**Visit note: panel-handling robot for a rental fleet**

The customer rents robots to plywood, door and furniture plants. Units run two shifts, stand in fine wood dust and move to a new site several times a year. Renters' staff treat them roughly. They want a six-axis industrial robot arm on its own floor plate, with a panel gripper and the air and signal lines to it. Volume is 1,500 a year.

**Work**
- 235 kg at the tool flange, gripper included. Reach 2.65 m from the swing axis to the wrist centre.
- Swing at least 300°. Where a column blocks the swing, the arm must go over the top to a rack 1.6 m behind it.
- Swing, shoulder and elbow at 80°/s or more; wrist axes at 100°/s or more.
- Standard panel: birch plywood, 1,220 x 760 x 12 mm. The gripper may touch only a strip 80 mm wide along one long edge, and must keep hold if air or power fails.

**Fits to**
- Renters' own tools, on an ISO 9409-1-160 face, changed without unbolting the robot's lines.
- The fleet's existing cabinets, which hold the six servo drives (up to 800 V DC), 24 V and an RS-485 link for positions. Plant air is 6 bar.

**Limits**
- 1,800 kg complete, with floor plate and gripper.
- Floor space for the foot and its sockets: 1.6 x 1.0 m.
- A replacement robot set on the same floor plate must stand within 1 mm of the old one at full reach.

**Safety**
- ISO 10218-1 applies. Every joint must hold when power goes, and one person must be able to free a trapped colleague by releasing one joint at a time without the drives.

The designer's answer:

## What 235 kg at 2.65 m does to the joints

The links are 320 mm from swing axis to shoulder, 1,135 mm to the elbow, and 1,182.5 mm along plus 200 mm up to the wrist centre. With the lower arm 85° forward, reach is 320 + 1,135 sin 85° + √(1,182.5² + 200²) = 2,650 mm.

The flange is 200 mm further out, so the load hangs 2.53 m from the shoulder: 235 × 9.81 × 2.53 = 5.8 kNm. The arm's own weight adds about 6.6 kNm, estimated. The shoulder's 12.4 kNm decides the layout.

## Choices at the shoulder, elbow, wrist and panel

| Choice | Taken | Rejected, and why |
|---|---|---|
| Shoulder | Spring balancer behind the frame | Drive alone: 12.4 kNm / 201 = 62 Nm, and the motor gives 45. Counterweight: 6.8 kNm at 0.6 m needs 1,150 kg, which breaks the mass limit |
| Elbow | Motor and reducer on the axis | Parallel link: over the top, the forearm goes 25° past the line of the lower arm, and the link locks on that line |
| Wrist | Motors 5 and 6 in the wrist | Nested shafts from the elbow would fill the forearm tube that the cables need. The two motors weigh 16 kg |
| Panel | Edge clamp | Suction cups in an 80 mm strip must resist peeling by a 760 mm wide panel, on dusty plywood |

## The balancer

Two nested springs of opposite hand pull a 185 mm crank on the lower arm. They give 19 kN with the arm upright and 38 kN after 194 mm of stroke. There the lever is 182 mm, so the torque is 6.9 kNm; I count on 6.8. Corrected wire stress runs from about 420 to 830 MPa, so the springs are peened and preset; their fatigue life over two shifts a day has still to be worked out. Each stroke would draw wood dust on the rod into its bronze bush, so a wiper sits in the bush's mouth. It lies flush, because the rod's eye comes within 5 mm of the bush.

At full stretch the drive keeps 12.4 − 6.8 = 5.6 kNm. Part-way forward the spring's lever is shorter, and I estimate 6.7 kNm at worst.

## Six drives

| Axis | Static need | Joint, rated / peak | Motor stall × ratio | Speed |
|---|---|---|---|---|
| 1 | none; about 3,500 kg m² to swing | 4.9 / 11.4 kNm | 45 × 154 = 6.9 kNm | 100°/s |
| 2 | 6.7 kNm | 7.0 / 17.5 | 45 × 201 = 9.0 | 90 |
| 3 | 4.8 kNm | 4.9 / 12.25 | 45 × 192 = 8.6 | 90 |
| 4 | 0.5 kNm | 1.32 / 2.6 | 30 × 47 = 1.4 | 170 |
| 5 | 0.5 kNm | 1.32 / 3.0 | 11 × 162 = 1.8 | 120 |
| 6 | none, if the load is centred | 0.78 / 1.9 | 11 × 101 = 1.1 | 190 |

Axis 3 carries 235 × 9.81 × 1.40 = 3.2 kNm of load and about 1.6 kNm of forearm. Axis 1 at rated torque reaches full speed in about 1.2 s.

Axes 1, 2, 3, 5 and 6 have bought cycloidal reducers with their main bearings inside. Axis 4 has two spur stages, 13:113 and 14:76, because its motor must lie beside a hollow tube. Two eccentric bushes set the play of its output mesh.

## Castings and the rest

The lower arm is a hollow casting, 160 x 262 mm at mid-height with 13 mm walls, thinned to about 9 mm by a shallow flat on the outer side. At rest about 8.5 kNm bends it there with less than 20 MPa, so stiffness and pouring set the wall. The forearm tube bends most at its front bearing shoulder: 3.7 kNm on Ø130 with a 17 mm wall gives about 25 MPa, and an R2 fillet eases the corner.

| Pieces | Material | Process at 1,500 a year | What it asks of the shape |
|---|---|---|---|
| Base, frame, lower arm, elbow and wrist housings, forearm tube, tilt body, balancer housing, eye, pivot blocks | ductile iron | sand cast, machined | draft, core openings, 3 mm of stock on faces |
| Gear cover, wrist covers, tilt cap, cable cap | aluminium A356 | gravity die cast | draft, room for the screw heads |
| Pinions, wheels, layshaft | 16MnCr5 | turned, hobbed, hardened, ground | room for the hob to run out |
| Piston, journal, lay bushes, sleeves, cable tube, preload ring, eye spacers, idler axle | C45 | turned | round steps |
| Piston rod, pivot shafts, tool disc, stop pin, buffer posts, finger guides | 42CrMo4 | turned | round steps |
| Guide bush, finger bushes | phosphor bronze | turned | plain bores, a recess for the wiper |
| Springs | spring steel | coiled, ends ground | flat ends |
| Deck, brackets, covers, fingers | S235 | laser cut; hanger bent once | flat outlines |
| Floor plate | S235 | plasma cut, milled, drilled | 30 mm plate |
| Gripper column, plate, rail | aluminium 6061-T6 | turned, laser cut, sawn | stock sections |

Gaskets and grommets are die-cut NBR, the cable guide and button guard are cut from acetal, and the two boards are FR4. Motors, reducers, bearings, seals, cylinders, rotary union, tool changer and clamps are bought.

## Holding the panel by its edge

Two 50 mm cylinders pull fingers against a rail with 950 N each. The panel weighs about 7.6 kg. Held flat, it levers on the finger tips with 74 N × 0.33 m = 24 Nm. The fingers overlap it by 52 mm, so they resist 1,900 N × 0.052 m = 99 Nm. A 20 mm guide rod in a 70 mm bush beside each cylinder takes the finger's tilt. The valve stays open without current, and a non-return valve traps the air.

## Floor plate and exchange

Eight M24 bolts hold the base, and two Ø45 sleeves, 800 mm apart, locate it. Their 0.06 mm of play in each part can turn the base by 0.12/800 either way, or 0.4 mm at full reach, so two robots can differ by 0.8 mm. Stretched sideways, robot and load tilt the plate with about 15 kNm, so it needs its six anchors; the three on the far side pull with about 3 kN each before any stop. What an emergency stop adds must be calculated before the anchors are chosen. Four M20 threads in the base take lifting eyes.

## Cables through six moving joints

The harness lies coiled round axis 1 for 2.25 m, rises through the hollow reducer, loops past the shoulder, runs inside the lower arm, arches over the elbow and passes down the forearm tube. There 1.18 m of it takes the ±300° of axis 4. From the frame on, air and tool signals run outside in conduit, where renters can replace them, and pass axis 6 through a rotary union.

A board in the frame reads six resolvers and counts turns on a battery. On a second board each brake has its own release button, which works only while an enabling button is also held.

## Building and servicing

Reducer 1 goes into the base; then come the frame, motor 1, reducer 2, lower arm and motor 2. The balancer is closed in a press and fitted whole. Elbow, tube and gears follow, then the wrist, harness, covers and tool. Motors 1 to 3 unbolt from outside, motor 4 once the gear cover and the bearing on its pinion's tip are off, and motor 5 once both wrist covers and its pinion are off. Each takes its joint's brake with it, so the joint must first be blocked both ways: the arm can sink, and without a load the balancer can lift it. Motor 6 comes out with its reducer. Gearbox 1 drains through a hose to the connector plate.

## Check against the brief

Three changes named in this table are still missing from the model below, and must be in before it is released.

| Target | Verdict |
|---|---|
| 235 kg at the flange | At rest with the load's centre at the flange face, axis 2 needs 6.7 of 7.0 kNm and axis 3 needs 4.8 of 4.9, margins that an error in the estimated arm weights can use up. With the centre 0.2 m in front they need 7.2 and 5.3: missed with the forearm stretched out. Both axes must get larger reducers, axis 2's chosen with the heavier elbow counted in, and the mass limit leaves 170 kg for what they and their castings add. Cycle life to be tested |
| Reach 2.65 m | Met, 2,650 mm |
| Swing 300° | Met, 340° |
| 1.6 m behind, over the top | Met, 1.89 m with the forearm level; dress pack to be tested there |
| 80 and 100°/s | Met; the slowest are 90 and 120 |
| 80 mm strip | Met, 64 mm under the rail |
| Grip without air or power | Missed: the cylinders open by spring if trapped air leaks away. Springs must close them and air open them, through a valve that vents without current; the spring force has to be worked out and the grip tested |
| ISO 9409-1-160, quick tool change | Met on the tool disc and on the changer's tool side, which has all eleven threads and the pin hole where the standard puts it. Holes for the changer's own six screws would take five of the threads' places there and push the pin hole 15° aside, so these screws end in the master side. The gripper's air and signal lines leave from the tool side and go with it |
| Cabinets, 6 bar air | 24 V, RS-485 and air match on paper, and the power socket takes 830 V. Whether the drives give 18 A for axes 1 to 3, 7.5 A for axis 4 and 6 A for axes 5 and 6 must be asked of the customer; to be tested with a fleet cabinet |
| 1,800 kg | 1,630 kg estimated as modelled; to be worked out again with the larger reducers and their castings |
| 1.6 x 1.0 m | Met, 1.44 x 0.88 m |
| Exchange within 1 mm | Not shown. Seat gives up to 0.8 mm, which leaves 0.2 mm for the places of the sleeve holes in each base and for the zero setting, or 0.02 mm at axis 1's gauge. These tolerances need a sum, and the sleeves a closer fit if it comes out too high; the joints' zero setting is to be tested |
| Brakes and release, ISO 10218-1 | Brakes provided, but their holding torque isn't specified yet: axis 2 asks for 7.2 kNm / 201 = 36 Nm at the motor. The release needs the cabinet's 24 V, so it is missed when power goes: a 24 V battery on the robot, charged from the cabinet, must feed it; its capacity, charger and place have to be worked out. To be tested and assessed |
| Dust, two shifts | To be tested |
| Several moves a year, rough treatment | Open: the lifting pose and the pull on the four eyes are to be settled by calculation, and conduit and sockets tested against knocks |

Weak spots:
- Axis 3 has 2% in hand at full stretch, less than the forearm's estimated weight may be out. Until its reducer is changed, the full load must stay closer in, and closer still if it is centred beyond the flange.
- The twist of the cables in the forearm needs a life test.

design.py (build123d, millimetres) builds the pieces and their assembly, and ends with product, the parts list, where each made piece names the folder of its shop programs. Its other words: bodies: what moves as one, the first standing still; joins: how the copies of a body hold; joints: a tree, each at 0 in the pose drawn; loops: pins that close a linkage; couples: gears, screws, belts and cables; springs: their two ends; order: each copy with the way it comes from, and how far; show: about six seconds of the product at work; stands: false if it is held, hung or bolted down; mounted: what a wall, door or bench holds; yearly: how many are made in a year; spec: the ratings, loads, sizes and flows of such a product; drives: what moves each axis; tools: tool points with their payload; unit: two parts of one bought reducer or screw; harnesses: wires and cables with their ends, holds and runs, cut to length. Part 1 of 5:

FILE: design.py
"""Six-axis industrial robot, 235 kg at 2.65 m, on its floor plate, with dress pack and panel gripper."""
import math
from bisect import bisect
from collections import namedtuple
from contextlib import contextmanager
from functools import cache
from itertools import accumulate

from build123d import *

# Machined features. up: the side that the tool comes from; at: places on the two other axes; floor, mouth, top: heights on that axis.
Seat = namedtuple("Seat", "up at d floor mouth lead", defaults=[0])  # a faced pad or a bore; one with a lead-in is a fit, and one no deeper than its lead-in is that chamfer alone
Flat = namedtuple("Flat", "up corners floor mouth")
Holes = namedtuple("Holes", "up at d top depth")
Reamed = namedtuple("Reamed", "up at d top depth")  # H7, for dowels and gauges
Slot = namedtuple("Slot", "up at width top depth centre", defaults=[(0, 0)])  # for a dowel beside a pilot or a first dowel at centre: snug across, and free along the radius
Taps = namedtuple("Taps", "up at d top depth pitch lean", defaults=[0, (0, 0)])  # pitch, if not coarse; lean: degrees, to stand square on a face with draft
Turned = namedtuple("Turned", "start outside inside edge", defaults=[(), 0.5])  # steps along z: (diameter, where it ends)
Gear = namedtuple("Gear", "module teeth shift start end thinned", defaults=[0.06])
Motor = namedtuple("Motor", "size length corner flange spigot pcd screw shaft reach key end_screw sockets socket_height")  # sockets: (place, diameter) for power and for signals
Reducer = namedtuple("Reducer", "carrier core body flange front back length pcd count screw out_pcd out_count out_screw bore")
Bearing = namedtuple("Bearing", "bore d width")


def polar(r, angle, centre=(0, 0)):
    return centre[0] + r * math.cos(math.radians(angle)), centre[1] + r * math.sin(math.radians(angle))


def circle_of(pcd, count, start=0, centre=(0, 0)):
    return [polar(pcd / 2, start + 360 * k / count, centre) for k in range(count)]


def both_sides(points):
    return [(a, side * b) for a, b in points for side in (1, -1)]


def box_screws(size, at=(0, 0)):
    return [(at[0] + a * (size[0] / 2 - 15), at[1] + b * (size[1] / 2 - 15)) for a in (1, -1) for b in (1, -1)]


def dowel_at(reducer, side=1):
    """Half-way between the first two screws of its output."""
    return polar(reducer.out_pcd / 2, side * 180 / reducer.out_count)


def oil_ports(name, up, at, level, depth):
    """Threads for oil plugs, and the spot faces that their seals lie on."""
    return {name + " face": Seat(up, at, PLUG_FACE, level, level + int(up[0] + "6")), name: Taps(up, at, 16, level, depth, PLUG_PITCH)}


def spot(up, level, at=(0, 0), turn=0):
    """The place at that height on an axis, with its z along up."""
    axis = "XYZ".index(up[1])
    origin, normal = list(at), [0, 0]
    origin.insert(axis, level)
    normal.insert(axis, int(up[0] + "1"))
    return Plane(tuple(origin), (0, 1, 0) if axis == 0 else (1, 0, 0), tuple(normal)).location * Rot(0, 0, turn)


# ---- Axes. In each link x points forward, y left and z up when all axes stand at zero.
SHOULDER = (320, 780)
ARM_LENGTH, ELBOW_RISE, FOREARM_LENGTH, FLANGE_REACH = 1135, 200, 1182.5, 200
POSE = (12, 30, -17, 51, 83, -99)
RANGES = ((-170, 170), (-65, 85), (-180, 75), (-300, 300), (-130, 130), (-360, 360))

# ---- Shop standards
MIDDLE = [(0, 0)]
STOCK, DRAFT = 3, 1.5
EDGE_BREAK = 0.5  # on the cut edges of pieces that are too large to tumble
PLAY, PRESS, SLIDE = 0.06, 0.09, 0.02
SNUG, TIGHT, SHRUNK = 0.015, 0.03, 0.05  # interference of rings that shoulders shut in, of pressed ones, and of what is fitted warm
GASKET, GASKET_GAP, RUBBER_FIT = 1, 0.8, 0.8  # flat rubber, free and squeezed; oversize of push-in rubber parts
CORD, GROOVE_DEPTH, GROOVE_WIDTH, GROOVE_AT = 3, 2.5, 4, 5  # O-rings on spigots
PITCH = {3: 0.5, 4: 0.7, 5: 0.8, 6: 1, 8: 1.25, 10: 1.5, 12: 1.75, 16: 2, 20: 2.5, 24: 3}
CLEAR = {3: 3.4, 4: 4.5, 5: 5.5, 6: 6.6, 8: 9, 10: 11, 12: 13.5, 16: 17.5, 20: 22}
HEAD = {3: (5.5, 2.5), 4: (7, 3), 5: (8.5, 4), 6: (10, 5), 8: (13, 6), 10: (16, 8), 12: (18, 10), 16: (24, 14), 20: (30, 17)}  # ISO 4762: head, key
RUN_OUT, DRILL_POINT = 3, 118  # pitches drilled past a thread; degrees
PLUG_PITCH, PLUG_FACE = 1.5, 28  # oil plugs, DIN 908 M16 x 1.5
DOWEL, DOWEL_SINK, TOOL_DOWEL, TOOL_DOWEL_SINK = 8, 12, 12, 10  # ISO 2338 dowels and diamond pins; half of each stands in either piece
DIAMOND_PRESS, DIAMOND_PLAY = 0.02, 0.03  # on a diamond pin's p6 shank, and off its head
SLOT_ROOM, SLOT_LEAD = 1, 0.5  # how far a dowel may lie off its radius either way, and the chamfer of its slot
GAUGE_D, GAUGE_DEPTH = 8, 9  # each joint has a seat on both links; its zero is where a pin in one touches a disc gauge in the other

# ---- Bought drives and bearings
MAIN_MOTOR = Motor(180, 340, 112, 20, 130, 200, 10, 32, 58, 10, 8, ((212, 32), (256, 20)), 16)
ROLL_MOTOR = Motor(138, 320, 88, 14, 110, 160, 8, 24, 50, 0, 8, ((190, 32), (234, 20)), 16)
WRIST_MOTOR = Motor(108, 205, 72, 12, 80, 126, 8, 19, 40, 6, 6, ((73, 24), (99, 18)), 6)
SPIGOT_LENGTH, SHAFT_SHOULDER, SOCKET_HEIGHT, MOTOR_CAP = 10, 12, 16, 60
REDUCER_1 = Reducer(400, 352, 420, 490, 40, 75, 127, 460, 24, 12, 320, 18, 16, 138)
REDUCER_2 = Reducer(290, 256, 340, 395, 32, 67, 150, 368, 24, 12, 210, 18, 16, 34)
REDUCER_3 = Reducer(230, 210, 272, 325, 41, 77, 137, 300, 24, 12, 180, 16, 16, 52)
REDUCER_5 = Reducer(126, 124, 166, 204, 48, 68, 80, 186, 16, 8, 104, 12, 10, 31)
REDUCER_6 = Reducer(136, 132, 156, 189, 26, 46, 74, 173, 16, 8, 118, 12, 8, 34)
TUBE_FRONT, TUBE_REAR, LAY_BEARING, TIP_BEARING = Bearing(130, 200, 45), Bearing(110, 170, 38), Bearing(25, 52, 15), Bearing(15, 35, 11)
IDLER_BEARING, TILT_BEARING, PIVOT_BEARING = Bearing(25, 52, 15), Bearing(90, 125, 18), Bearing(40, 80, 28)
CUP_WIDTH = 0.76  # of a taper roller bearing's width

# ---- Floor plate
PLATE_REAR, PLATE_FRONT, PLATE_WIDTH, PLATE_THICK = -400, 780, 880, 30
BASE_BOLTS = [polar(400, corner + side) for corner in (45, 135, 225, 315) for side in (-7.5, 7.5)]
SLEEVES = [polar(400, 45), polar(400, 225)]
SLEEVE_D, SLEEVE_SINK = 45, 14
ANCHORS, ANCHOR_D = both_sides([(-350, 400), (190, 400), (730, 400)]), 22
FLOOR_PLATE = {"bolts": Taps("+Z", BASE_BOLTS, 24, PLATE_THICK, PLATE_THICK + 6),
               "anchors": Holes("+Z", ANCHORS, ANCHOR_D, PLATE_THICK, PLATE_THICK),
               "sleeves": Seat("+Z", SLEEVES, SLEEVE_D, PLATE_THICK - SLEEVE_SINK, PLATE_THICK, 0.5)}
GUIDE_SLEEVE = Turned(0, [(SLEEVE_D - PLAY, 28)], [(25, 28)], 1)

# ---- Base
BASE_FRONT, BASE_REAR, BASE_HALF, FOOT_INNER, FOOT_TOP = 377, -624, 360, 165, 68
DRUM_R, DRUM_TOP, NECK_R, NECK_TOP, TUNNEL_HALF, BASE_WALL, RIB = 330, 205, 265, 310, 196, 13, 30
TUNNEL_TOP = 194
TURN_FACE = 320  # output face of gearbox 1
BASE_SEAT = TURN_FACE - REDUCER_1.back
STOP_RADIUS, STOP_SEAT, EYE_TOP = 318, 252, 210
LIFTING_EYES = circle_of(624, 4, 45)
WINDOW_WIDTH, WINDOW_HEIGHT, WINDOW_Z = 270, 110, 100
CONNECTOR_SCREWS = [(y, WINDOW_Z + z) for y in (-150, 0, 150) for z in (-70, 70)]
POST_D, POST_SINK, POST_SCREW, BUFFER_D, BUFFER_HEIGHT = 48, 56, 60, 60, 45  # the stops of axes 1 and 2
BUFFER_POST = Turned(1 - POST_SINK, [(POST_D - PLAY, 0), (BUFFER_D, 4), (POST_D, BUFFER_HEIGHT)], [(CLEAR[16], POST_SCREW - POST_SINK - 22), (26, BUFFER_HEIGHT)], 1)
BOTTOM_RECESS, BOTTOM_R, BOTTOM_HALF = 12, 337, 204  # the plate that shuts the base from below
BOTTOM_SCREWS = both_sides([*(polar(327, angle) for angle in (15, 45, 75, 105, 135)), (-400, 196), (-560, 196), (BASE_REAR + 7, 75)])
BASE = {"underside": Flat("-Z", ((-640, -380), (400, 380)), 0, -STOCK - 1),
        "tunnel recess": Flat("-Z", ((-640, -BOTTOM_HALF - 4), (-250, BOTTOM_HALF + 4)), BOTTOM_RECESS, 0),
        "drum recess": Seat("-Z", MIDDLE, 2 * BOTTOM_R + 2, BOTTOM_RECESS, 0),
        "sleeves": Seat("-Z", SLEEVES, SLEEVE_D, 16, 0, 1),
        "bolt holes": Seat("-Z", BASE_BOLTS, 30, FOOT_TOP + STOCK + 1, 0),
        "seat": Seat("+Z", MIDDLE, REDUCER_1.flange + 4, BASE_SEAT, BASE_SEAT + STOCK + 1),
        "pilot": Seat("+Z", MIDDLE, REDUCER_1.body, BASE_SEAT - 24, BASE_SEAT, 1),
        "washers": Seat("+Z", BASE_BOLTS, 56, FOOT_TOP, FOOT_TOP + 12),
        "buffer pad": Seat("+Z", [(-STOP_RADIUS, 0)], 92, STOP_SEAT, STOP_SEAT + STOCK + 1),
        "post": Seat("+Z", [(-STOP_RADIUS, 0)], POST_D, STOP_SEAT - POST_SINK, STOP_SEAT, 1),
        "reducer": Taps("+Z", circle_of(REDUCER_1.pcd, REDUCER_1.count), 12, BASE_SEAT, 52),
        "buffer": Taps("+Z", [(-STOP_RADIUS, 0)], 16, STOP_SEAT - POST_SINK, 26),
        "eyes": Taps("+Z", LIFTING_EYES, 20, EYE_TOP, 30),
        "connector plate": Taps("-X", CONNECTOR_SCREWS, 6, BASE_REAR, 24),
        "clamp": Taps("-Z", [(-420, 0)], 10, TUNNEL_TOP - BASE_WALL, 17),
        "earth": Taps("-Z", [(-440, -130)], 6, TUNNEL_TOP - BASE_WALL, 17),
        "bottom plate": Taps("-Z", BOTTOM_SCREWS, 6, BOTTOM_RECESS, 11),
        "gauge 1": Reamed("-Y", [(0, NECK_TOP - 15)], GAUGE_D, -NECK_R - 1.5, GAUGE_DEPTH),
        "sight hole": Holes("+X", [(0, 270)], 24, NECK_R + 8, 26)}  # oil that passes gearbox 1's seal shows here

# ---- Frame
DISC_R, DISC_BOTTOM, DISC_TOP, MOTOR_1_FACE = 262, TURN_FACE - 4, 393, 392
PINION_1, CENTRE_GEAR = Gear(2.5, 24, 0, 30, 58), Gear(2.5, 100, 0, 4, 28)
MOTOR_1_ANGLE = 120
MOTOR_1_AT = polar(PINION_1.module * (PINION_1.teeth + CENTRE_GEAR.teeth) / 2, MOTOR_1_ANGLE)
FRAME_BOLTS = circle_of(REDUCER_1.out_pcd, REDUCER_1.out_count, MOTOR_1_ANGLE)[1:]
CHEEK_R, CHEEK_THICK, CHEEK_SEAT, CHEEK_FACE = 214, 126, -8, 142
BOX_AT, BOX_LENGTH, BOX_HEIGHT, BOX_RIM = (178, 505), 232, 196, 18  # the boards' compartment
BOX_SCREWS = [(BOX_AT[0] + x, BOX_AT[1] + z) for x, z in both_sides([(-107, 50), (-50, 89), (50, 89), (107, 50)])]
NOSE_BOTTOM, CABLE_WAY, GLAND_D, GEAR_ROOM = 385, 100, 80, TURN_FACE + 33
PIN_D, PIN_SINK, PIN_CROSS, NOSE_FRONT = 48, 54, 30, 372
BALANCER_Y, PIVOT, CRANK = -175, (-349, 638), 185
BLOCK_Y, BLOCK_WIDTH, BLOCK_FOOT, BLOCK_PITCH = 155, 42, 55, 75
HORNS = [BALANCER_Y + side * (BLOCK_Y + BLOCK_WIDTH / 2) for side in (1, -1)]
HORN_FACE, HORN_HALF = PIVOT[0] + BLOCK_FOOT, 25
BEAM_FLOOR, BEAM_CEILING = 385, 460  # the outer horn twists the beam under the balancer, so this is a shut box
BEAM_HOLE_D, BEAM_HOLES = 44, [(-219, -120), (-219, -200)]  # its core comes out through two holes
BEAM_SECTOR, BEAM_GROOVE = (MOTOR_1_ANGLE, 180, 255), 350  # where the disc carries the beam, its hollow is lower
HORN_SIDE, BRACKET_SCREWS = HORNS[1] - HORN_HALF, [(-250, 640), (-250, 680)]
BUFFER_2_AT, BUFFER_2_BOSS, BUFFER_2_SEAT = polar(246, 170, SHOULDER), polar(260, 170, SHOULDER), -50
FRAME = {"underside": Seat("-Z", MIDDLE, 2 * DISC_R + 8, DISC_BOTTOM, DISC_BOTTOM - 2 * STOCK),
         "pilot 1": Seat("-Z", MIDDLE, REDUCER_1.carrier, TURN_FACE, DISC_BOTTOM, 0.5),
         "pin pad": Seat("-Z", [(STOP_RADIUS, 0)], PIN_D + 10, NOSE_BOTTOM, NOSE_BOTTOM - 14),
         "pin": Seat("-Z", [(STOP_RADIUS, 0)], PIN_D, NOSE_BOTTOM + PIN_SINK, NOSE_BOTTOM, 1),
         "motor 1 pad": Seat("+Z", [MOTOR_1_AT], 2 * MAIN_MOTOR.corner + 4, MOTOR_1_FACE, MOTOR_1_FACE + 7),
         "motor 1 spigot": Seat("+Z", [MOTOR_1_AT], MAIN_MOTOR.spigot, MOTOR_1_FACE - SPIGOT_LENGTH - 1, MOTOR_1_FACE, 1),
         "pinion": Seat("+Z", [MOTOR_1_AT], 72, TURN_FACE - 1, MOTOR_1_FACE - SPIGOT_LENGTH - 1),
         "tube": Seat("-Z", MIDDLE, CABLE_WAY, GEAR_ROOM + 27, GEAR_ROOM, 1),
         "seat": Seat("-Y", [SHOULDER], 2 * CHEEK_R - 12, CHEEK_SEAT, CHEEK_SEAT - STOCK - 1),
         "pilot 2": Seat("-Y", [SHOULDER], REDUCER_2.body, CHEEK_SEAT + 24, CHEEK_SEAT, 1),
         "gland": Seat("-Y", [BOX_AT], GLAND_D, 20, 0),
         "buffer pad": Seat("-Y", [BUFFER_2_BOSS], 102, BUFFER_2_SEAT, BUFFER_2_SEAT - STOCK - 1),
         "post": Seat("-Y", [BUFFER_2_AT], POST_D, BUFFER_2_SEAT + POST_SINK, BUFFER_2_SEAT, 1),
         "outer face": Flat("+Y", ((40, 406), (470, 930)), CHEEK_FACE, CHEEK_FACE + STOCK + 1),
         "motor 2 spigot": Seat("+Y", [SHOULDER], MAIN_MOTOR.spigot, CHEEK_FACE - 14, CHEEK_FACE, 1),
         "horns": Flat("-X", ((-390, 520), (40, 760)), HORN_FACE, HORN_FACE - 7),
         **oil_ports("oil 1", "+Z", [(-20, -105)], DISC_TOP + 1, 48),
         **oil_ports("oil 2", "+Y", [polar(150, a, SHOULDER) for a in (90, 290)], CHEEK_THICK - 2, 24),
         "reducer 1": Taps("-Z", FRAME_BOLTS, 16, TURN_FACE, 28),
         "dowel": Slot("-Z", dowel_at(REDUCER_1), DOWEL + SLIDE, TURN_FACE, DOWEL_SINK + 2),
         "gauge 1": Reamed("-Y", [(0, DISC_BOTTOM + 15)], GAUGE_D, -DISC_R - 0.5, GAUGE_DEPTH),
         "gauge 2": Reamed("+X", [(14, SHOULDER[1])], GAUGE_D, SHOULDER[0] + CHEEK_R, GAUGE_DEPTH),
         "pin screw": Taps("+X", [(0, NOSE_BOTTOM + PIN_CROSS)], 10, NOSE_FRONT, 38),
         "motor 1": Taps("+Z", circle_of(MAIN_MOTOR.pcd, 4, MOTOR_1_ANGLE + 45, MOTOR_1_AT), 10, MOTOR_1_FACE, 23),
         "reducer 2": Taps("-Y", circle_of(REDUCER_2.pcd, REDUCER_2.count, 0, SHOULDER), 12, CHEEK_SEAT, 28),
         "buffer": Taps("-Y", [BUFFER_2_AT], 16, BUFFER_2_SEAT + POST_SINK, 26),
         "motor 2": Taps("+Y", circle_of(MAIN_MOTOR.pcd, 4, 45, SHOULDER), 10, CHEEK_FACE, 23),
         "cover": Taps("+Y", BOX_SCREWS, 6, CHEEK_FACE, 15),
         "clamp": Taps("+Z", [(75, -75)], 10, DISC_TOP + 4, 16),
         "cheek clamp": Taps("-X", [(60, 730)], 8, 74.5, 22),
         "bracket": Taps("-Y", BRACKET_SCREWS, 8, HORN_SIDE, 20),
         "drain": Holes("+Z", BEAM_HOLES[1:], 10, BEAM_FLOOR, 45),
         "blocks": Taps("-X", [(y, PIVOT[1] + z) for y in HORNS for z in (-BLOCK_PITCH, BLOCK_PITCH)], 16, HORN_FACE, 30)}
CABLE_TUBE, TUBE_SEALS = Turned(0, [(CABLE_WAY - 0.2, 28), (104, 174.5), (CABLE_WAY - 0.2, 194)], [(88, 194)], 1), (14, 181)  # shut in between frame and carrier
STOP_PIN = Turned(-125, [(PIN_D - 0.15, PIN_SINK)], (), 2)
PINION_1_BLANK = Turned(0, [(50, PINION_1.start), (65, PINION_1.end)], [(MAIN_MOTOR.shaft, 46.5), (42, PINION_1.end)])

# ---- Lower arm. Rows: height, right side, left side, front (-), rear, fullness, parting.
ARM_ROWS = [(20, -250, -100, -168, 150, 3.6, 0), (170, -268, -98, -192, 118, 3.8, 0), (330, -278, -102, -200, 88, 4, 0), (560, -282, -122, -196, 66, 4, 0),
            (760, -282, -140, -196, 66, 4, 0), (930, -274, -142, -190, 96, 3.8, 0), (1040, -258, -143, -172, 128, 3.5, 0), (1125, -244, -146, -152, 148, 3.2, 0)]
ARM_WALL, HUB_R, HEAD_R = 13, 200, 178
HUB_FACE = CHEEK_SEAT - REDUCER_2.back
HUB_WALL, HUB_OUTER, HUB_OPENING = 25, -280, 270
ELBOW_FACE = -95  # output face of gearbox 3
HEAD_SEAT, HEAD_RIM, HEAD_AT = ELBOW_FACE - REDUCER_3.back, -137, (0, ARM_LENGTH)
CRANK_ANGLE = math.degrees(math.atan2(PIVOT[1] - SHOULDER[1], PIVOT[0] - SHOULDER[0]))
CRANK_AT = polar(CRANK, CRANK_ANGLE)
FORK_HALF, EAR_OUTER, EAR_FLOOR, NOSE_FACE = 31, -232, -122, 29
ARM_INLET, ARM_OUTLET, ARM_PORT, ARM_PORT_SEAT = (125, 240), (100, 850), (-196, 610), 200
ARM_CLAMPS = [((60, 350), -275), ((12, 790), -279)]
ARM_FACET, FACET_ENDS, FACET_ANGLE = (90, -275), (380, 770), 5.5  # a shallow flat on the outer side: a point of it, its ends, its slant
ARM = {"hub face": Seat("+Y", MIDDLE, 2 * HUB_R + 4, HUB_FACE + 4, HUB_FACE + 9),
       "pilot 2": Seat("+Y", MIDDLE, REDUCER_2.carrier, HUB_FACE, HUB_FACE + 4, 0.5),
       "seat": Seat("+Y", [HEAD_AT], REDUCER_3.flange + 3, HEAD_SEAT, HEAD_SEAT + STOCK + 1),
       "pilot 3": Seat("+Y", [HEAD_AT], REDUCER_3.body, HEAD_SEAT - 24, HEAD_SEAT, 1),
       "cover face": Seat("-Y", MIDDLE, 332, HUB_OUTER, HUB_OUTER - 9),
       "screw face": Seat("-Y", MIDDLE, 240, HUB_FACE - HUB_WALL, HUB_FACE - HUB_WALL - STOCK - 1),
       "ear face": Seat("-Y", [CRANK_AT], 74, EAR_OUTER, HUB_OUTER - 1),
       "inlet": Seat("-Y", [ARM_INLET], GLAND_D, -228, -272),
       "outlet": Seat("-Y", [ARM_OUTLET], GLAND_D, -236, -279),
       **{f"clamp pad {k}": Seat("-Y", [at], 32, level, level - 5) for k, (at, level) in enumerate(ARM_CLAMPS, 1)},
       **{f"clamp {k}": Taps("-Y", [at], 10, level, 16) for k, (at, level) in enumerate(ARM_CLAMPS, 1)},
       "shaft": Seat("-Y", [CRANK_AT], PIVOT_BEARING.bore, EAR_FLOOR, EAR_OUTER, 1),
       "shaft screw": Taps("-Y", [CRANK_AT], 16, EAR_FLOOR, 30),
       "tooling": Holes("+Y", circle_of(80, 6), 9, HUB_FACE - 4, 17),
       "reducer 2": Holes("+Y", circle_of(REDUCER_2.out_pcd, REDUCER_2.out_count), CLEAR[16], HUB_FACE, HUB_WALL),
       "reducer 3": Taps("+Y", circle_of(REDUCER_3.pcd, REDUCER_3.count, 0, HEAD_AT), 12, HEAD_SEAT, 38),
       "cover": Taps("-Y", circle_of(HUB_OPENING + 20, 6, 30), 6, HUB_OUTER, 14),
       **oil_ports("oil", "-Y", [HEAD_AT], -270, 36),
       **oil_ports("drain", "-Y", [(0, ARM_LENGTH - 95)], -263, 30),
       "dowel": Slot("+Y", dowel_at(REDUCER_2), DOWEL + SLIDE, HUB_FACE, DOWEL_SINK + 2),
       "gauge 2": Reamed("+X", [(-88, 0)], GAUGE_D, HUB_R - 1, GAUGE_DEPTH),
       "gauge 3": Reamed("+X", [(-185, ARM_LENGTH)], GAUGE_D, HEAD_R - 0.5, GAUGE_DEPTH),
       "port": Holes("+X", [ARM_PORT], 24, ARM_PORT_SEAT, 26)}  # to grease the harness, and to look at it

# ---- Balancer: x runs from the pivot to the rod's eye
CAN_R, CAN_BORE, CAN_REAR, CAN_WALL_X, CAN_NOSE, CAN_FLANGE, CAN_BOSS = 125, 113, -200, 366, 405, 294, 150
END_THICK = 10
BALANCER = {"rear": Seat("-X", MIDDLE, CAN_FLANGE + 8, CAN_REAR, CAN_REAR - 8),
            "end plate": Taps("-X", circle_of(266, 8, 22.5), 10, CAN_REAR, 56),
            "nose": Seat("+X", MIDDLE, 108, CAN_NOSE, CAN_NOSE + 8),
            "bush": Seat("+X", MIDDLE, 66, CAN_NOSE - 72, CAN_NOSE, 1),
            "bush screws": Taps("+X", circle_of(81, 4, 45), 5, CAN_NOSE, 10),
            **{f"{name} {up}": feature for up, s in (("+Y", 1), ("-Y", -1)) for name, feature in (
                ("boss", Seat(up, MIDDLE, 100, s * CAN_BOSS, s * (CAN_BOSS + 6))),
                ("recess", Seat(up, MIDDLE, 50, s * (CAN_BOSS - 10), s * CAN_BOSS, 0.5)),
                ("screw", Taps(up, MIDDLE, 16, s * (CAN_BOSS - 10), 32)))}}
EYE_R, EYE_NECK, EYE_HALF, ROD_D, ROD_LENGTH, PISTON_SINK = 53, 84, 20, 50, 565, 14
EYE_SHANK, EYE_BLEND = 46, 40  # the shank flares into the ring, where the springs' pull bends the eye most
Spring = namedtuple("Spring", "wire outside coils free seat hand")  # active coils; seat: its step on the piston
SPRINGS = {"Outer spring": Spring(26, 220, 9.5, 735, -26, "right"), "Inner spring": Spring(19, 158, 13, 700, -16, "left")}
PISTON_ROD = Turned(0, [(ROD_D - PLAY, ROD_LENGTH), (19.5, ROD_LENGTH + 6), (24, ROD_LENGTH + 30)], (), 2)
PISTON = Turned(-46, [(2 * CAN_BORE - 4, SPRINGS["Outer spring"].seat), (166, SPRINGS["Inner spring"].seat), (118, PISTON_SINK)], [(32, -25), (CLEAR[20], 0), (ROD_D, PISTON_SINK)], 1)
WIPER_D, WIPER_DEPTH = 60, 10  # flush with the bush: the rod's eye comes within 5 of it
GUIDE_BUSH = Turned(-5, [(94, 0), (66 - PLAY, 70)], [(WIPER_D, WIPER_DEPTH - 5), (ROD_D, 70)])
EYE = {"face": Seat("+Z", MIDDLE, 96, EYE_HALF, EYE_HALF + 8),
       "seat": Seat("+Z", MIDDLE, PIVOT_BEARING.d - TIGHT, -PIVOT_BEARING.width / 2, EYE_HALF, 1),
       "neck": Seat("-X", MIDDLE, 70, -EYE_NECK, -EYE_NECK - 5),
       "rod": Taps("-X", MIDDLE, 24, -EYE_NECK, 35)}
BLOCK_SEAT = 31
BLOCK = {"face": Flat("-Z", ((-70, -110), (70, 110)), 0, -STOCK - 1),
         "seat": Seat("-Z", MIDDLE, PIVOT_BEARING.d - TIGHT, BLOCK_SEAT, 0, 1),
         "foot": Flat("+X", ((-110, -5), (110, 50)), BLOCK_FOOT, BLOCK_FOOT + 6),
         "heads": Seat("-X", [(y, BLOCK_WIDTH / 2) for y in (-BLOCK_PITCH, BLOCK_PITCH)], 30, BLOCK_FOOT - 35, 4),
         "screws": Holes("-X", [(y, BLOCK_WIDTH / 2) for y in (-BLOCK_PITCH, BLOCK_PITCH)], CLEAR[16], BLOCK_FOOT - 35, 35)}
REAR_SHAFT = Turned(0, [(50 - PLAY, 18), (PIVOT_BEARING.bore, 45.8)], [(CLEAR[16], 45.8)])
FRONT_SHAFT = Turned(0, [(PIVOT_BEARING.bore - 0.02, EAR_FLOOR - EAR_OUTER)], [(CLEAR[16], 45), (26, EAR_FLOOR - EAR_OUTER)], 1)
SPACER_LENGTH = FORK_HALF - PIVOT_BEARING.width / 2 - 0.7  # the fork's cheeks stay as cast
EYE_SPACER = Turned(0, [(50, SPACER_LENGTH)], [(PIVOT_BEARING.bore + 0.2, SPACER_LENGTH)])

# ---- Elbow housing and the gears of axis 4
TUBE_AT, HOUSING_REAR, HOUSING_FRONT, MOTOR_4_FACE, MOTOR_3_FACE = (0, ELBOW_RISE), -170, 270, -141, -45
ROLL_WHEEL, LAY_PINION = Gear(3, 76, -0.45, 0, 54, 0.01), Gear(3, 14, 0.45, 17, 73, 0.01)
LAY_WHEEL, PINION_4 = Gear(1.5, 113, -0.4, 0, 25, 0.04), Gear(1.5, 13, 0.4, 98, 126, 0.04)
LAY_AT = (ROLL_WHEEL.module * (ROLL_WHEEL.teeth + LAY_PINION.teeth) / 2, ELBOW_RISE)
MOTOR_4_AT = (LAY_AT[0] + LAY_WHEEL.module * (LAY_WHEEL.teeth + PINION_4.teeth) / 2, ELBOW_RISE)
# The layshaft's two bushes are eccentric. Both are turned alike, hole by hole, until the roll wheel has 0.02 of play
ECCENTRIC, BUSH_D, BUSH_FLANGE, BUSH_SINK, BUSH_PCD = 0.1, 62, 3, 14, 74
LAY_BUSH = Turned(-BUSH_SINK, [(BUSH_D - SLIDE, 0), (86, BUSH_FLANGE)], [(44, BUSH_FLANGE - LAY_BEARING.width), (LAY_BEARING.d - 0.5, BUSH_FLANGE)], 0.5)
LAY_BUSH_HOLES = Holes("+Z", circle_of(BUSH_PCD, 18), CLEAR[5], BUSH_FLANGE, BUSH_FLANGE)
BUSH_SCREWS = both_sides([polar(BUSH_PCD / 2, 60)])
FRONT_BUSH, REAR_BUSH = (LAY_AT[0], ELBOW_RISE + ECCENTRIC), (LAY_AT[0], -ECCENTRIC)
CASE_CORNERS = [(-135, -143, 86), (90, -143, 200), (308, -86, 50), (308, 86, 50), (90, 143, 200), (-135, 143, 86)]
CASE_SCREWS = both_sides([(-97, 101), (60, 130), (197, 102), (288, 40)])
CASE_INSIDE = [(0, 123), (175, 91)]
CASE_DOWELS = both_sides([(245, 82)])
CUP_R, CUP_MOUTH, CUP_PAD, BARREL_R, DECK = 138, 58, -140, 118, 324
DECK_SCREWS, HANGER_SCREWS = [(50, 0), (110, 0)], [(-20, -70), (16, -70)]
ELBOW_BOLTS = [p for k, p in enumerate(circle_of(REDUCER_3.out_pcd, REDUCER_3.out_count)) if k % 4 != 2]
# A lug on the barrel carries two dampers, which meet the lower arm's front and back 1 degree past each end of the range.
LUG_REAR, LUG_BOTTOM, LUG_ROOT, LUG_TIP, DAMPER_Y, ELBOW_DAMPER = 132, 165, -90, -216, -180, (64, 26, 12)
ELBOW = {"rear": Flat("-X", ((-145, 45), (320, 355)), HOUSING_REAR, HOUSING_REAR - 6),
         "rear bearing": Seat("-X", [TUBE_AT], TUBE_REAR.d - TIGHT, HOUSING_REAR + TUBE_REAR.width, HOUSING_REAR, 1),
         "lay bush": Seat("-X", [FRONT_BUSH], BUSH_D, HOUSING_REAR + BUSH_SINK + 0.5, HOUSING_REAR, 0.5),
         "bush screws": Taps("-X", [(FRONT_BUSH[0] + y, FRONT_BUSH[1] + z) for y, z in BUSH_SCREWS], 5, HOUSING_REAR, 11),
         "cover": Taps("-X", [(y, ELBOW_RISE + z) for y, z in CASE_SCREWS], 8, HOUSING_REAR, 41),
         "dowels": Reamed("-X", [(y, ELBOW_RISE + z) for y, z in CASE_DOWELS], DOWEL, HOUSING_REAR, DOWEL_SINK + 2),
         "front": Seat("+X", [TUBE_AT], 246, HOUSING_FRONT, HOUSING_FRONT + 8),
         "front bearing": Seat("+X", [TUBE_AT], TUBE_FRONT.d - TIGHT, HOUSING_FRONT - 58, HOUSING_FRONT, 1),
         "motor 4 pad": Flat("+X", ((MOTOR_4_AT[0] - ROLL_MOTOR.size / 2 - 3, 45), (320, 355)), MOTOR_4_FACE, MOTOR_4_FACE + 8),
         "motor 4 spigot": Seat("+X", [MOTOR_4_AT], ROLL_MOTOR.spigot, MOTOR_4_FACE - SPIGOT_LENGTH - 1, MOTOR_4_FACE, 1),
         "pinion 4": Seat("-X", [MOTOR_4_AT], 44, MOTOR_4_FACE - SPIGOT_LENGTH, HOUSING_REAR),
         "motor 4": Taps("+X", circle_of(ROLL_MOTOR.pcd, 4, 45, MOTOR_4_AT), 8, MOTOR_4_FACE, 18),
         "joint face": Seat("-Y", MIDDLE, 2 * CUP_R + 6, ELBOW_FACE - 3, ELBOW_FACE - 11),
         "pilot": Seat("-Y", MIDDLE, REDUCER_3.carrier, ELBOW_FACE, ELBOW_FACE - 3, 0.5),
         "motor 3 pad": Seat("+Y", MIDDLE, 2 * MAIN_MOTOR.corner + 4, MOTOR_3_FACE, MOTOR_3_FACE + STOCK + 1),
         "motor 3 spigot": Seat("-Y", MIDDLE, MAIN_MOTOR.spigot, MOTOR_3_FACE + STOCK + 1, ELBOW_FACE, 1),
         "motor 3 lead-in": Seat("+Y", MIDDLE, MAIN_MOTOR.spigot, MOTOR_3_FACE - 1, MOTOR_3_FACE, 1),  # for the motor's O-ring
         "heads": Seat("+Y", ELBOW_BOLTS, 26, MOTOR_3_FACE - 18, MOTOR_3_FACE),
         "reducer 3": Holes("-Y", ELBOW_BOLTS, CLEAR[16], ELBOW_FACE, 33),
         "deck": Seat("+Z", DECK_SCREWS, 50, DECK, DECK + STOCK + 1),
         "deck screws": Taps("+Z", DECK_SCREWS, 12, DECK, 24),
         "hanger": Flat("-Z", ((-45, -105), (45, 5)), CUP_PAD, CUP_PAD - 7),
         "hanger screws": Taps("-Z", HANGER_SCREWS, 8, CUP_PAD, 18),
         "clamp": Taps("+Y", [(232, ELBOW_RISE)], 8, BARREL_R, 11),
         "dowel": Slot("-Y", dowel_at(REDUCER_3, -1), DOWEL + SLIDE, ELBOW_FACE, DOWEL_SINK + 2),
         "gauge 3": Reamed("+X", [(-75, 0)], GAUGE_D, CUP_R - 4, GAUGE_DEPTH),
         "gauge 4": Reamed("-Z", [(HOUSING_FRONT - 20, 0)], GAUGE_D, ELBOW_RISE - BARREL_R - 0.5, GAUGE_DEPTH),
         "front damper": Taps("-Z", [(232, DAMPER_Y)], 12, LUG_BOTTOM, 22, lean=(-DRAFT, 0)),
         "rear damper": Taps("-X", [(DAMPER_Y, ELBOW_RISE)], 12, LUG_REAR, 22, lean=(0, -DRAFT)),
         "motor 3": Taps("+Y", circle_of(MAIN_MOTOR.pcd, 4, 45), 10, MOTOR_3_FACE, 23)}
CASE_FLANGE, CASE_ROOM, CASE_DEPTH = 12, 111, 141  # the gear cover; its z runs backward from the joint
LAY_PAD, TIP_FLOOR, TIP_AT = 117.3, 120.3, (MOTOR_4_AT[0], 0)  # both shafts float 0.3
GUIDE_D, GUIDE_THICK = 140, 8
GEAR_COVER = {"joint": Flat("-Z", ((-145, -155), (320, 155)), 0, -STOCK - 1),
              "lay pad": Seat("-Z", [REAR_BUSH], 96, LAY_PAD, LAY_PAD - STOCK),
              "lay bush": Seat("-Z", [REAR_BUSH], BUSH_D, LAY_PAD + BUSH_SINK + 0.5, LAY_PAD, 0.5),
              "bush screws": Taps("-Z", [(REAR_BUSH[0] + x, REAR_BUSH[1] + y) for x, y in BUSH_SCREWS], 5, LAY_PAD, 11),
              "tip bearing": Seat("-Z", [TIP_AT], TIP_BEARING.d, TIP_FLOOR, CASE_ROOM - 2, 0.5),
              "tip relief": Seat("-Z", [TIP_AT], 28, TIP_FLOOR + 11, TIP_FLOOR),
              "seal pad": Seat("-Z", MIDDLE, 150, CASE_ROOM, CASE_ROOM - STOCK),
              "seal": Seat("-Z", MIDDLE, 110, CASE_ROOM + 13, CASE_ROOM, 1),
              "screws": Holes("-Z", CASE_SCREWS, CLEAR[8], 0, CASE_FLANGE),
              "dowel": Reamed("-Z", CASE_DOWELS[:1], DOWEL, 0, CASE_FLANGE),
              "second dowel": Slot("-Z", CASE_DOWELS[1], DOWEL + SLIDE, 0, CASE_FLANGE + 1, CASE_DOWELS[0]),
              "clamp": Taps("+Z", [(176, 0)], 8, CASE_DEPTH, 11),
              "holder": Taps("+Z", circle_of(124, 2, 90), 5, CASE_DEPTH, 12),
              "cap": Taps("+Z", circle_of(176, 4, 45), 6, CASE_DEPTH, 14),
              "oil": Taps("+Z", both_sides([(192, 46)]), 16, CASE_DEPTH, 26, PLUG_PITCH)}
TUBE_END, TUBE_FLANGE, TUBE_FLANGE_D, TUBE_FLANGE_THICK, TUBE_SPIGOT = -297, 590, 240, 26, 150
NUT_THREAD, WHEEL_SEAT = 100, 105
TUBE_STEPS = Turned(TUBE_END, [(85, -250), (NUT_THREAD, -232), (96.5, -228), (WHEEL_SEAT + PRESS, -169), (TUBE_REAR.bore, -126), (122, 208), (TUBE_FRONT.bore + TIGHT, 257), (160, 276)], (), 1)
TUBE_ROOT, TUBE_FILLET = (TUBE_STEPS.outside[-2][0] / 2, TUBE_STEPS.outside[-2][1]), 2  # the front cone's shoulder, where the forearm bends most
CONE_CORNER = 2.5  # of taper roller bearings 32022 and 32026
PRELOAD_RING = Turned(0, [(128, 6)], [(TUBE_REAR.bore + 0.2, 6)])  # ground to suit, so that the nut clamps wheel, cone and ring solid at the bearings' preload
WRIST_BOLTS = circle_of(214, 12, 15)
WRIST_DOWEL = [(107, 0)]
TUBE = {"wrist": Holes("+Z", WRIST_BOLTS, CLEAR[12], TUBE_FLANGE, TUBE_FLANGE_THICK),
        "dowel": Reamed("+Z", WRIST_DOWEL, DOWEL, TUBE_FLANGE, DOWEL_SINK + 2),
        "gauge 4": Reamed("-Y", [(0, 292)], GAUGE_D, -101, GAUGE_DEPTH)}
ROLL_KEY, LAY_KEY = (28, 16, 56), (8, 7, 28)  # DIN 6885: width, height, length
ROLL_KEY_X, LAY_KEY_Z = -198.5, 110
ROLL_HUB, NUT_WIDTH = 59, 20
ROLL_WHEEL_BLANK = Turned(0, [(231.3, ROLL_WHEEL.end), (132, ROLL_HUB)], [(WHEEL_SEAT, ROLL_HUB)])
LAYSHAFT = Turned(0, [(LAY_BEARING.bore + SNUG, 15), (31, LAY_PINION.start), (50.7, LAY_PINION.end), (36, 94), (30 + SHRUNK, 125.5), (LAY_BEARING.bore + SNUG, 141)], (), 0.4)
LAY_WHEEL_BLANK = Turned(0, [(171.3, LAY_WHEEL.end), (42, 32)], [(30, 32)], 0.3)
PINION_TIP = PINION_4.end + TIP_BEARING.width - 0.2
PINION_4_BLANK = Turned(0, [(38, 48), (28, 79), (16.5, PINION_4.start), (23.7, PINION_4.end), (TIP_BEARING.bore + SNUG, PINION_TIP)], [(ROLL_MOTOR.shaft - TIGHT, 40), (CLEAR[8], PINION_TIP)], 0.3)
CAP_R, CAP_DEPTH, CAP_FLANGE, CAP_RIM = 79, 105, 8, 97
SPOUT_HALF, SPOUT_HEIGHT, SPOUT_X, GROMMET, GROMMET_GROOVE = 22, 72, 82, 10, 2  # where the cables enter the cap
CABLE_CAP = {"joint": Flat("-Z", ((-100, -100), (100, 100)), 0, -STOCK - 1), "screws": Holes("-Z", GEAR_COVER["cap"].at, CLEAR[6], 0, CAP_FLANGE + 3)}

# ---- Wrist: its origin is the wrist centre. Rows: x, both sides, bottom, top, fullness.
WRIST_REAR = TUBE_FLANGE - FOREARM_LENGTH
WRIST_ROWS = [(-606, -121, 121, -121, 121, 2), (-560, -124, 124, -120, 120, 2.2), (-500, -156, 156, -114, 114, 3.6), (-420, -184, 184, -116, 116, 5),
              (-250, -196, 196, -124, 124, 5.5), (-20, -200, 200, -131, 131, 5.5), (131, -200, 200, -131, 131, 5.5)]
WRIST_SIDE, WRIST_GAP, WRIST_WALL, THROAT = 128, 100, 12, 160
PINION_5, IDLER, BEND_WHEEL = Gear(2, 45, 0, 52, 72), Gear(2, 80, 0, 0, 20), Gear(2, 90, 0, 0, 20)
IDLER_AT = (-IDLER.module * (IDLER.teeth + BEND_WHEEL.teeth) / 2, 0)
MOTOR_5_AT = (IDLER_AT[0] - IDLER.module * (IDLER.teeth + PINION_5.teeth) / 2, 0)
GEAR_PLANE = -WRIST_GAP - SHAFT_SHOULDER - PINION_5.start
COVER_TAIL, COVER_R, COVER_TAIL_R, COVER_DEPTH, COVER_FLANGE = -410, 125, 98, 72, 6
COVER_SCREWS = both_sides([(100, 57), (0, 115), (-140, 106), (-280, 96), (-420, 87), (-489, 38)])
WRIST = {"right side": Flat("-Y", ((-580, -140), (140, 140)), -WRIST_SIDE, -WRIST_SIDE - 8),
         "reducer bore": Seat("-Y", MIDDLE, REDUCER_5.body, 1 - WRIST_GAP, -WRIST_SIDE, 1),
         "motor spigot": Seat("-Y", [MOTOR_5_AT], WRIST_MOTOR.spigot, STOCK + 1 - WRIST_GAP, -WRIST_SIDE, 1),
         "motor lead-in": Seat("+Y", [MOTOR_5_AT], WRIST_MOTOR.spigot, -WRIST_GAP - 1, -WRIST_GAP, 1),  # for the motor's O-ring
         "axle": Seat("-Y", [IDLER_AT], 36, 6 - WRIST_SIDE, -WRIST_SIDE, 0.5),
         "left side": Flat("+Y", ((-580, -140), (140, 140)), WRIST_SIDE, WRIST_SIDE + 8),
         "bearing": Seat("+Y", MIDDLE, TILT_BEARING.d + SLIDE, WRIST_SIDE - TILT_BEARING.width - 1, WRIST_SIDE, 1),  # the outer ring floats; reducer 5 locates the axis
         "motor pad": Seat("+Y", [MOTOR_5_AT], 2 * WRIST_MOTOR.corner + 1, -WRIST_GAP, STOCK + 1 - WRIST_GAP),
         "rear": Seat("-X", MIDDLE, 256, WRIST_REAR, WRIST_REAR - 8),
         "pilot": Seat("-X", MIDDLE, TUBE_SPIGOT, WRIST_REAR + 7, WRIST_REAR, 1),
         "tube": Taps("-X", WRIST_BOLTS, 12, WRIST_REAR, 27),
         "reducer": Taps("-Y", circle_of(REDUCER_5.pcd, REDUCER_5.count), 8, -WRIST_SIDE, 17),
         "axle screw": Taps("-Y", [IDLER_AT], 10, 6 - WRIST_SIDE, 13.5),
         "motor": Taps("+Y", circle_of(WRIST_MOTOR.pcd, 4, 45, MOTOR_5_AT), 8, -WRIST_GAP, 20),
         "clamp": Taps("-Y", [(-520, 0)], 8, -WRIST_SIDE, 35),
         "damper": Taps("+X", MIDDLE, 8, -THROAT - 5, 24),
         "dowel": Reamed("-X", WRIST_DOWEL, DOWEL, WRIST_REAR, DOWEL_SINK + 2),
         "gauge 5": Reamed("+Z", [(0, 114)], GAUGE_D, 130.5, GAUGE_DEPTH),
         "right cover": Taps("-Y", COVER_SCREWS, 6, -WRIST_SIDE, 12),
         "left cover": Taps("+Y", COVER_SCREWS, 6, WRIST_SIDE, 12)}
WRIST_COVER = {"joint": Flat("-Z", ((-515, -135), (135, 135)), 0, -STOCK - 1),
               "screws": Holes("-Z", COVER_SCREWS, CLEAR[6], 0, COVER_FLANGE),
               "oil": Taps("+Z", [(-370, 0)], 16, COVER_DEPTH, 24, PLUG_PITCH)}
PINION_5_BLANK = Turned(0, [(38, PINION_5.start), (94, PINION_5.end)], [(WRIST_MOTOR.shaft, 28.5), (28, PINION_5.end)])
IDLER_BLANK = Turned(0, [(164, 20)], [(IDLER_BEARING.d - SNUG, IDLER_BEARING.width), (46, 20)])
IDLER_SCREWS = Taps("-Z", circle_of(63, 3), 5, 0, 10)
IDLER_AXLE = Turned(-6, [(36 - PLAY, 30), (32, 36), (IDLER_BEARING.bore, 50.8)], [(CLEAR[10], 50.8)])
BEND_WHEEL_BLANK = Turned(0, [(184, 20)], [(WRIST_MOTOR.shaft, 14.5), (28, 20)])

# ---- Tilting body and tool disc
DISC_THICK = 28
TURN_OUTPUT = FLANGE_REACH - DISC_THICK
TILT_FRONT, TILT_REAR, TILT_R, TILT_LEFT = TURN_OUTPUT - REDUCER_6.back, -68, 85, 92
TILT_RIGHT = REDUCER_5.front - WRIST_SIDE
MOTOR_PLATE = 14
JOURNAL_BORE, JOURNAL_SCREWS, TILT_CAP_SCREWS, TILT_CAP_DEPTH = 54, circle_of(73, 6), both_sides([(-30, 70), (30, 70)]), 64
TILT = {"front": Seat("+X", MIDDLE, 204, TILT_FRONT, TILT_FRONT + 7),
        "pilot": Seat("+X", MIDDLE, REDUCER_6.body, TILT_FRONT - 24, TILT_FRONT, 1),
        "reducer 6": Taps("+X", circle_of(REDUCER_6.pcd, REDUCER_6.count), 8, TILT_FRONT, 17),
        "rear": Seat("-X", MIDDLE, 180, TILT_REAR, TILT_REAR - 7),
        "cap": Taps("-X", TILT_CAP_SCREWS, 5, TILT_REAR, 12),
        "right": Seat("-Y", MIDDLE, 176, TILT_RIGHT - 3, -93),
        "pilot 5": Seat("-Y", MIDDLE, REDUCER_5.carrier, TILT_RIGHT, TILT_RIGHT - 3, 0.5),
        "reducer 5": Taps("-Y", circle_of(REDUCER_5.out_pcd, REDUCER_5.out_count), 10, TILT_RIGHT, 25),
        "left": Seat("+Y", MIDDLE, 140, TILT_LEFT, TILT_LEFT + 6),
        "journal": Seat("+Y", MIDDLE, TILT_BEARING.bore, TILT_LEFT - 4, TILT_LEFT, 0.5),
        "dowel": Reamed("-Y", [dowel_at(REDUCER_5, -1)], DOWEL, TILT_RIGHT, DOWEL_SINK + 2),
        "gauges 5 and 6": Reamed("+Z", [(0, 0), (55, 0)], GAUGE_D, TILT_R + 2.5, GAUGE_DEPTH + 1),
        "journal screws": Taps("+Y", JOURNAL_SCREWS, 8, TILT_LEFT - 4, 33)}
TILT_CAP = {"joint": Flat("-Z", ((-90, -90), (90, 90)), 0, -STOCK - 1),
            "screws": Holes("-Z", TILT_CAP_SCREWS, CLEAR[5], 0, COVER_FLANGE)}
JOURNAL = Turned(-5, [(99, 0), (TILT_BEARING.bore + SNUG, 20), (TILT_BEARING.bore - PLAY, WRIST_SIDE - TILT_LEFT + 4)], [(JOURNAL_BORE, WRIST_SIDE - TILT_LEFT + 4)])
TOOL_DISC = Turned(-DISC_THICK - 3, [(150, -18), (200, 0)], [(REDUCER_6.carrier, -DISC_THICK), (40, -8), (100, 0)], 1)  # ISO 9409-1-160-11-M12
TOOL_CIRCLE, STACK_DOWEL = circle_of(160, 12), [polar(80, 15)]
DISC = {"heads": Holes("+Z", circle_of(REDUCER_6.out_pcd, REDUCER_6.out_count, 15), 14, 0, 16),
        "screws": Holes("+Z", circle_of(REDUCER_6.out_pcd, REDUCER_6.out_count, 15), CLEAR[8], -16, 12),
        "tool": Taps("+Z", TOOL_CIRCLE[1:], 12, 0, 35),
        "tool dowel": Reamed("+Z", TOOL_CIRCLE[:1], TOOL_DOWEL, 0, TOOL_DOWEL_SINK + 2),
        "dowel": Reamed("-Z", [polar(REDUCER_6.out_pcd / 2, 30)], DOWEL, -DISC_THICK, DOWEL_SINK + 2),
        "gauge 6": Reamed("+Y", [(0, -9)], GAUGE_D, 100.5, GAUGE_DEPTH)}

# ---- Gripper: z runs out of the flange, x along the panel's edge.
UNION_LENGTH, UNION_D, CHANGER_LENGTH, CHANGER_SPLIT, PANEL_Z = 95, 230, 90, 40, 300  # split: where the changer's tool side leaves its master side
PANEL_LENGTH, PANEL_WIDTH, PANEL_THICK, PANEL_EDGE = 1220, 760, 12, -355
COLUMN = Turned(-5, [(100 - PLAY, 0), (190, PANEL_Z - UNION_LENGTH - CHANGER_LENGTH)], [(80, PANEL_Z - UNION_LENGTH - CHANGER_LENGTH)], 1)
GRIPPER_CORNERS = [(370, -105, 20), (45, 100, 90), (-60, 100, 80), (-130, 0, 30), (-262, -20, 20), (-282, PANEL_EDGE, 4), (30, PANEL_EDGE, 20)]
GRIPPER_WINDOWS = [[(295, -112, 10), (125, -5, 10), (85, -112, 10)], [(250, -142, 8), (70, -142, 10), (45, -292, 10)], [(35, -142, 10), (-125, -142, 10), (-125, -295, 10), (8, -295, 10)]]
RAIL_LENGTH, RAIL_WIDTH, RAIL_THICK, JAW_X, JAW_Y, JAW_STROKE, JAW_SPARE = 780, 120, 30, 350, -332, 20, 3
RAIL_SCREWS = [(x, JAW_Y) for x in (-260, -175, -90, -5)]
VALVE_AT, VALVE_BOX = (-205, -130), (110, 200, 110)
FINGER_THICK, CYLINDER_SIZE, CYLINDER_LENGTH, CYLINDER_SCREWS = 10, 64, 60, circle_of(64, 4, 45)
GUIDE_ROD_D, GUIDE_OFFSET, GUIDE_SEAT = 20, 50, 25  # a rod in a long bush beside each cylinder takes the finger's moment
FINGER_GUIDE, GUIDE_THREAD = Turned(0, [(GUIDE_ROD_D - 0.04, 100)], (), 1), Taps("-Z", MIDDLE, 10, 0, 24)
FINGER_BUSH = Turned(0, [(GUIDE_SEAT + SHRUNK, RAIL_THICK), (30, 70)], [(GUIDE_ROD_D + 0.04, 70)])

# ---- Dress pack and what holds the cables
FRAME_BOX, FRAME_BOX_AT, ELBOW_BOX, ELBOW_BOX_AT, DECK_THICK = (200, 130, 70), (-100, 695), (100, 80, 70), (185, 10), 10
BRACKET_CORNERS = [(-272, 618, 12), (4, 618, 12), (4, 764, 12), (-215, 764, 20), (-272, 700, 20)]
DECK_CORNERS = [(-128, -5, 15), (-128, -60, 15), (292, -60, 15), (292, 20, 20), (215, 135, 20), (130, 178, 20), (25, 30, 15)]
DECK_CLAMPS = {"harness": Taps("+Z", [(272, -40)], 10, DECK_THICK, 14), "guide": Taps("+Z", [(200, 100)], 10, DECK_THICK, 14), "branch": Taps("+Z", [(135, 158)], 8, DECK_THICK, 13),
               "loop": Taps("+Z", [(-110, -32)], 10, DECK_THICK, 14)}
HANGER_REAR, HANGER_X, HANGER_DROP, HANGER_SIDES, HANGER_THICK, HANGER_BEND = -36, 46, 130, (-96, 20), 8, 12
HANGER_HOLES = Holes("+Z", HANGER_SCREWS, CLEAR[8], 0, HANGER_THICK)
HANGER_CLAMP = Taps("+X", [(0, -105)], 8, HANGER_X, HANGER_THICK + 3)
POST_AT, POST_FOOT, UNION_SOCKET = polar(122, 56.25), TURN_OUTPUT - REDUCER_6.front - FLANGE_REACH, (165, 49)

TORQUE_SCREWS = circle_of(REDUCER_6.pcd, REDUCER_6.count)[2:4]
WRIST_DAMPER = (60, 20, 8)
CLAMPS = {"Trunk clamp": (34, 75, 10), "Arch clamp": (28, 32, 10), "Branch clamp": (18, 32, 8), "Tube clamp": (18, 50, 8), "Wrist clamp": (18, 90, 8),
          "Conduit holder": (56, 76, 10), "Conduit guide": (70, 92, 10), "Loop holder": (48, 66, 10), "Wrist holder": (48, 44, 16)}  # bore, height, stud

# ---- Sheet pieces and boards
SHEET, BRACKET = 3, 5
POWER_SOCKET, ROUND_SOCKETS, AIR_INLET, OIL_OUTLET = (-60, 0), [(30, 24), (85, 24)], (58, -26), (110, -26)
BOARD_THICK, STANDOFF = 1.6, 12
MEASURING_AT, MEASURING_SIZE, BRAKE_AT, BRAKE_SIZE, BATTERY_AT = (-22, -28), (134, 84), (-22, 44), (134, 48), (72, -10)
BOARD_HOLES = {size: both_sides([(side * (size[0] / 2 - 5), size[1] / 2 - 5) for side in (1, 0, -1)]) for size in (MEASURING_SIZE, BRAKE_SIZE)}
BATTERY_HOLES = both_sides([(0, 38)])
BUTTONS, ENABLE_BUTTON, GUARD_THICK = [(-50 + 20 * k, 10) for k in range(6)], (-50, -11), 8
STANDOFFS = [(at[0] + x, at[1] + y) for at, holes in ((MEASURING_AT, BOARD_HOLES[MEASURING_SIZE]), (BRAKE_AT, BOARD_HOLES[BRAKE_SIZE]), (BATTERY_AT, BATTERY_HOLES)) for x, y in holes]


# ======== Ways of modelling ========
BOTTOM, TOP = (Align.CENTER, Align.CENTER, Align.MIN), (Align.CENTER, Align.CENTER, Align.MAX)
SIDE_VIEW = Plane.XZ  # its normal points to the right, -y


def outline(corners, plane=Plane.XY):
    """A face through corners (a, b) or (a, b, radius)."""
    area = sum(p[0] * q[1] - q[0] * p[1] for p, q in zip(corners, [*corners[1:], corners[0]]))
    with BuildSketch() as sketch:
        Polygon(*[c[:2] for c in (corners if area > 0 else corners[::-1])], align=None)
        for a, b, radius in (c for c in corners if len(c) == 3):
            fillet(sketch.vertices().sort_by_distance((a, b, 0))[0], radius)
    return plane * sketch.sketch.face()


def link_outline(rounds, plane=Plane.XY):
    """The face that a belt round two circles (x, radius) on the x axis encloses."""
    (x0, r0), (x1, r1) = rounds
    angle = math.degrees(math.acos((r0 - r1) / (x1 - x0)))
    a, b, c, d = polar(r0, angle, (x0, 0)), polar(r0, -angle, (x0, 0)), polar(r1, -angle, (x1, 0)), polar(r1, angle, (x1, 0))
    with BuildSketch() as sketch:
        with BuildLine():
            ThreePointArc(a, (x0 - r0, 0), b)
            Line(b, c)
            ThreePointArc(c, (x1 + r1, 0), d)
            Line(d, a)
        make_face()
    return plane * sketch.sketch.face()


def link_corners(rounds):
    """The same outline as four rounded corners."""
    (x0, r0), (x1, r1) = rounds
    sine = (r1 - r0) / (x1 - x0)
    flare = math.sqrt((1 + sine) / (1 - sine))
    return [(x0 - r0, r0 / flare, r0 - 1), (x0 - r0, -r0 / flare, r0 - 1), (x1 + r1, -r1 * flare, r1 - 1), (x1 + r1, r1 * flare, r1 - 1)]


def oblong(a0, a1, b0, b1, radius):
    return [(a0, b0, radius), (a1, b0, radius), (a1, b1, radius), (a0, b1, radius)]


def round_body(axis, profile, at=(0, 0), seam=0):
    """A solid turned about X, Y or Z through corners (radius, height) or (radius, height, blend)."""
    with BuildPart() as part:
        revolve(outline([(0, profile[0][1]), *profile, (0, profile[-1][1])], Plane.XZ), Axis.Z)
    return spot("+" + axis, 0, at, seam) * part.part.solid()


def drawn(face, height, taper=DRAFT, edge=0):
    """A face raised with draft, its far edge rounded."""
    with BuildPart() as part:
        extrude(face, height, taper=taper)
        if edge:
            fillet(part.faces().sort_by(Axis((0, 0, 0), face.normal_at() * height))[-1].edges(), edge)
    return part.part.solid()


def ridge(up, level, pull, half, at=(0, 0)):
    """What lies beyond a face that has draft both ways from the parting, and passes through level at half from it."""
    rise = 0.02
    across = "XYZ".replace(up[1], "").index(pull)
    with BuildPart() as part:
        extrude(outline([(-half - 20, -20 * rise), (0, half * rise), (half + 20, -20 * rise), (half + 20, 120), (-half - 20, 120)], Plane.XZ), 800, both=True)
    return spot(up, level, at, 90 * across) * part.part.solid()


def barrel(axis, profile, pull, at=(0, 0), seam=0):
    """A round body that lies in the parting, with draft on both ends."""
    (r0, start), (r1, end) = profile[0], profile[-1]
    with BuildPart() as part:
        add(round_body(axis, [(r0, start - 12), *profile[1:-1], (r1, end + 12)], at, seam))
        add([ridge("-" + axis, start, pull, r0, at), ridge("+" + axis, end, pull, r1, at)], mode=Mode.SUBTRACT)
    return part.part.solid()


def blend(part, solids, radius):
    """Joins bodies to a casting, with a fillet where they meet it."""
    add(solids)
    fillet([edge for edge in part.edges(Select.NEW) if abs(edge.center().Z + STOCK) > 0.01], radius)


def pitch_of(taps):
    return taps.pitch or PITCH[taps.d]


def tap_drill(taps):
    return round(taps.d - pitch_of(taps) + 0.01, 1) if taps.d != 12 else 10.2


def cutter(feature):
    """What one machined feature takes away, from its top down."""
    if isinstance(feature, Taps):
        r, deep = tap_drill(feature) / 2, feature.depth + RUN_OUT * pitch_of(feature)
        corners = [(0, -deep - r / math.tan(math.radians(DRILL_POINT / 2))), (r, -deep), (r, -feature.depth), (feature.d / 2, -feature.depth), (feature.d / 2, 0)]
    elif isinstance(feature, (Holes, Reamed)):
        corners = [(0, -feature.depth), (feature.d / 2, -feature.depth), (feature.d / 2, 0)]
    else:
        r, deep, lead = feature.d / 2, abs(feature.mouth - feature.floor), feature.lead
        corners = [(0, -deep), (r, -deep), *([(r, -lead)] if 0 < lead < deep else []), (r + lead, 0)]
    with BuildPart() as part:
        revolve(outline([*corners, (0, 0)], Plane.XZ), Axis.Z)
    return part.part.solid()


def places(feature, lift=0):
    level = feature.floor if isinstance(feature, Seat) else feature.top
    return [spot(feature.up, level, at) * Rot(*getattr(feature, "lean", (0, 0)), 0) * Pos(0, 0, lift) for at in feature.at]


def slot_place(slot):
    """The middle of its mouth, with x along the radius."""
    middle = spot(slot.up, slot.top, slot.at)
    return Plane(middle.position, middle.position - spot(slot.up, slot.top, slot.centre).position, Plane(middle).z_dir).location


def slot_cutter(slot):
    with BuildPart() as part:
        with BuildSketch(Plane.XY.offset(-SLOT_LEAD)) as section:
            SlotCenterToCenter(2 * SLOT_ROOM, slot.width)
        extrude(amount=SLOT_LEAD - slot.depth)
        extrude(section.sketch, SLOT_LEAD, taper=-45)
    return slot_place(slot) * part.part.solid()


def machine(features):
    """Cuts faces and seats, then holes and threads, into the piece that is being built."""
    milled, drilled = [], []
    for feature in features:
        if isinstance(feature, Flat):
            a, b = (tuple(spot(feature.up, level, corner).position) for level, corner in zip((feature.floor, feature.mouth), feature.corners))
            milled.append(Solid.make_box(*(abs(q - p) for p, q in zip(a, b)), Plane(tuple(map(min, a, b)))))
        elif isinstance(feature, Slot):
            drilled.append(slot_cutter(feature))
        else:
            tool, tools, lift = cutter(feature), *((milled, abs(feature.mouth - feature.floor)) if isinstance(feature, Seat) else (drilled, 0))
            tools += [at * Rot(0, 0, 10) * tool for at in places(feature, lift)]
    for tools in (milled, drilled):
        if tools:
            add(tools, mode=Mode.SUBTRACT, clean=False)
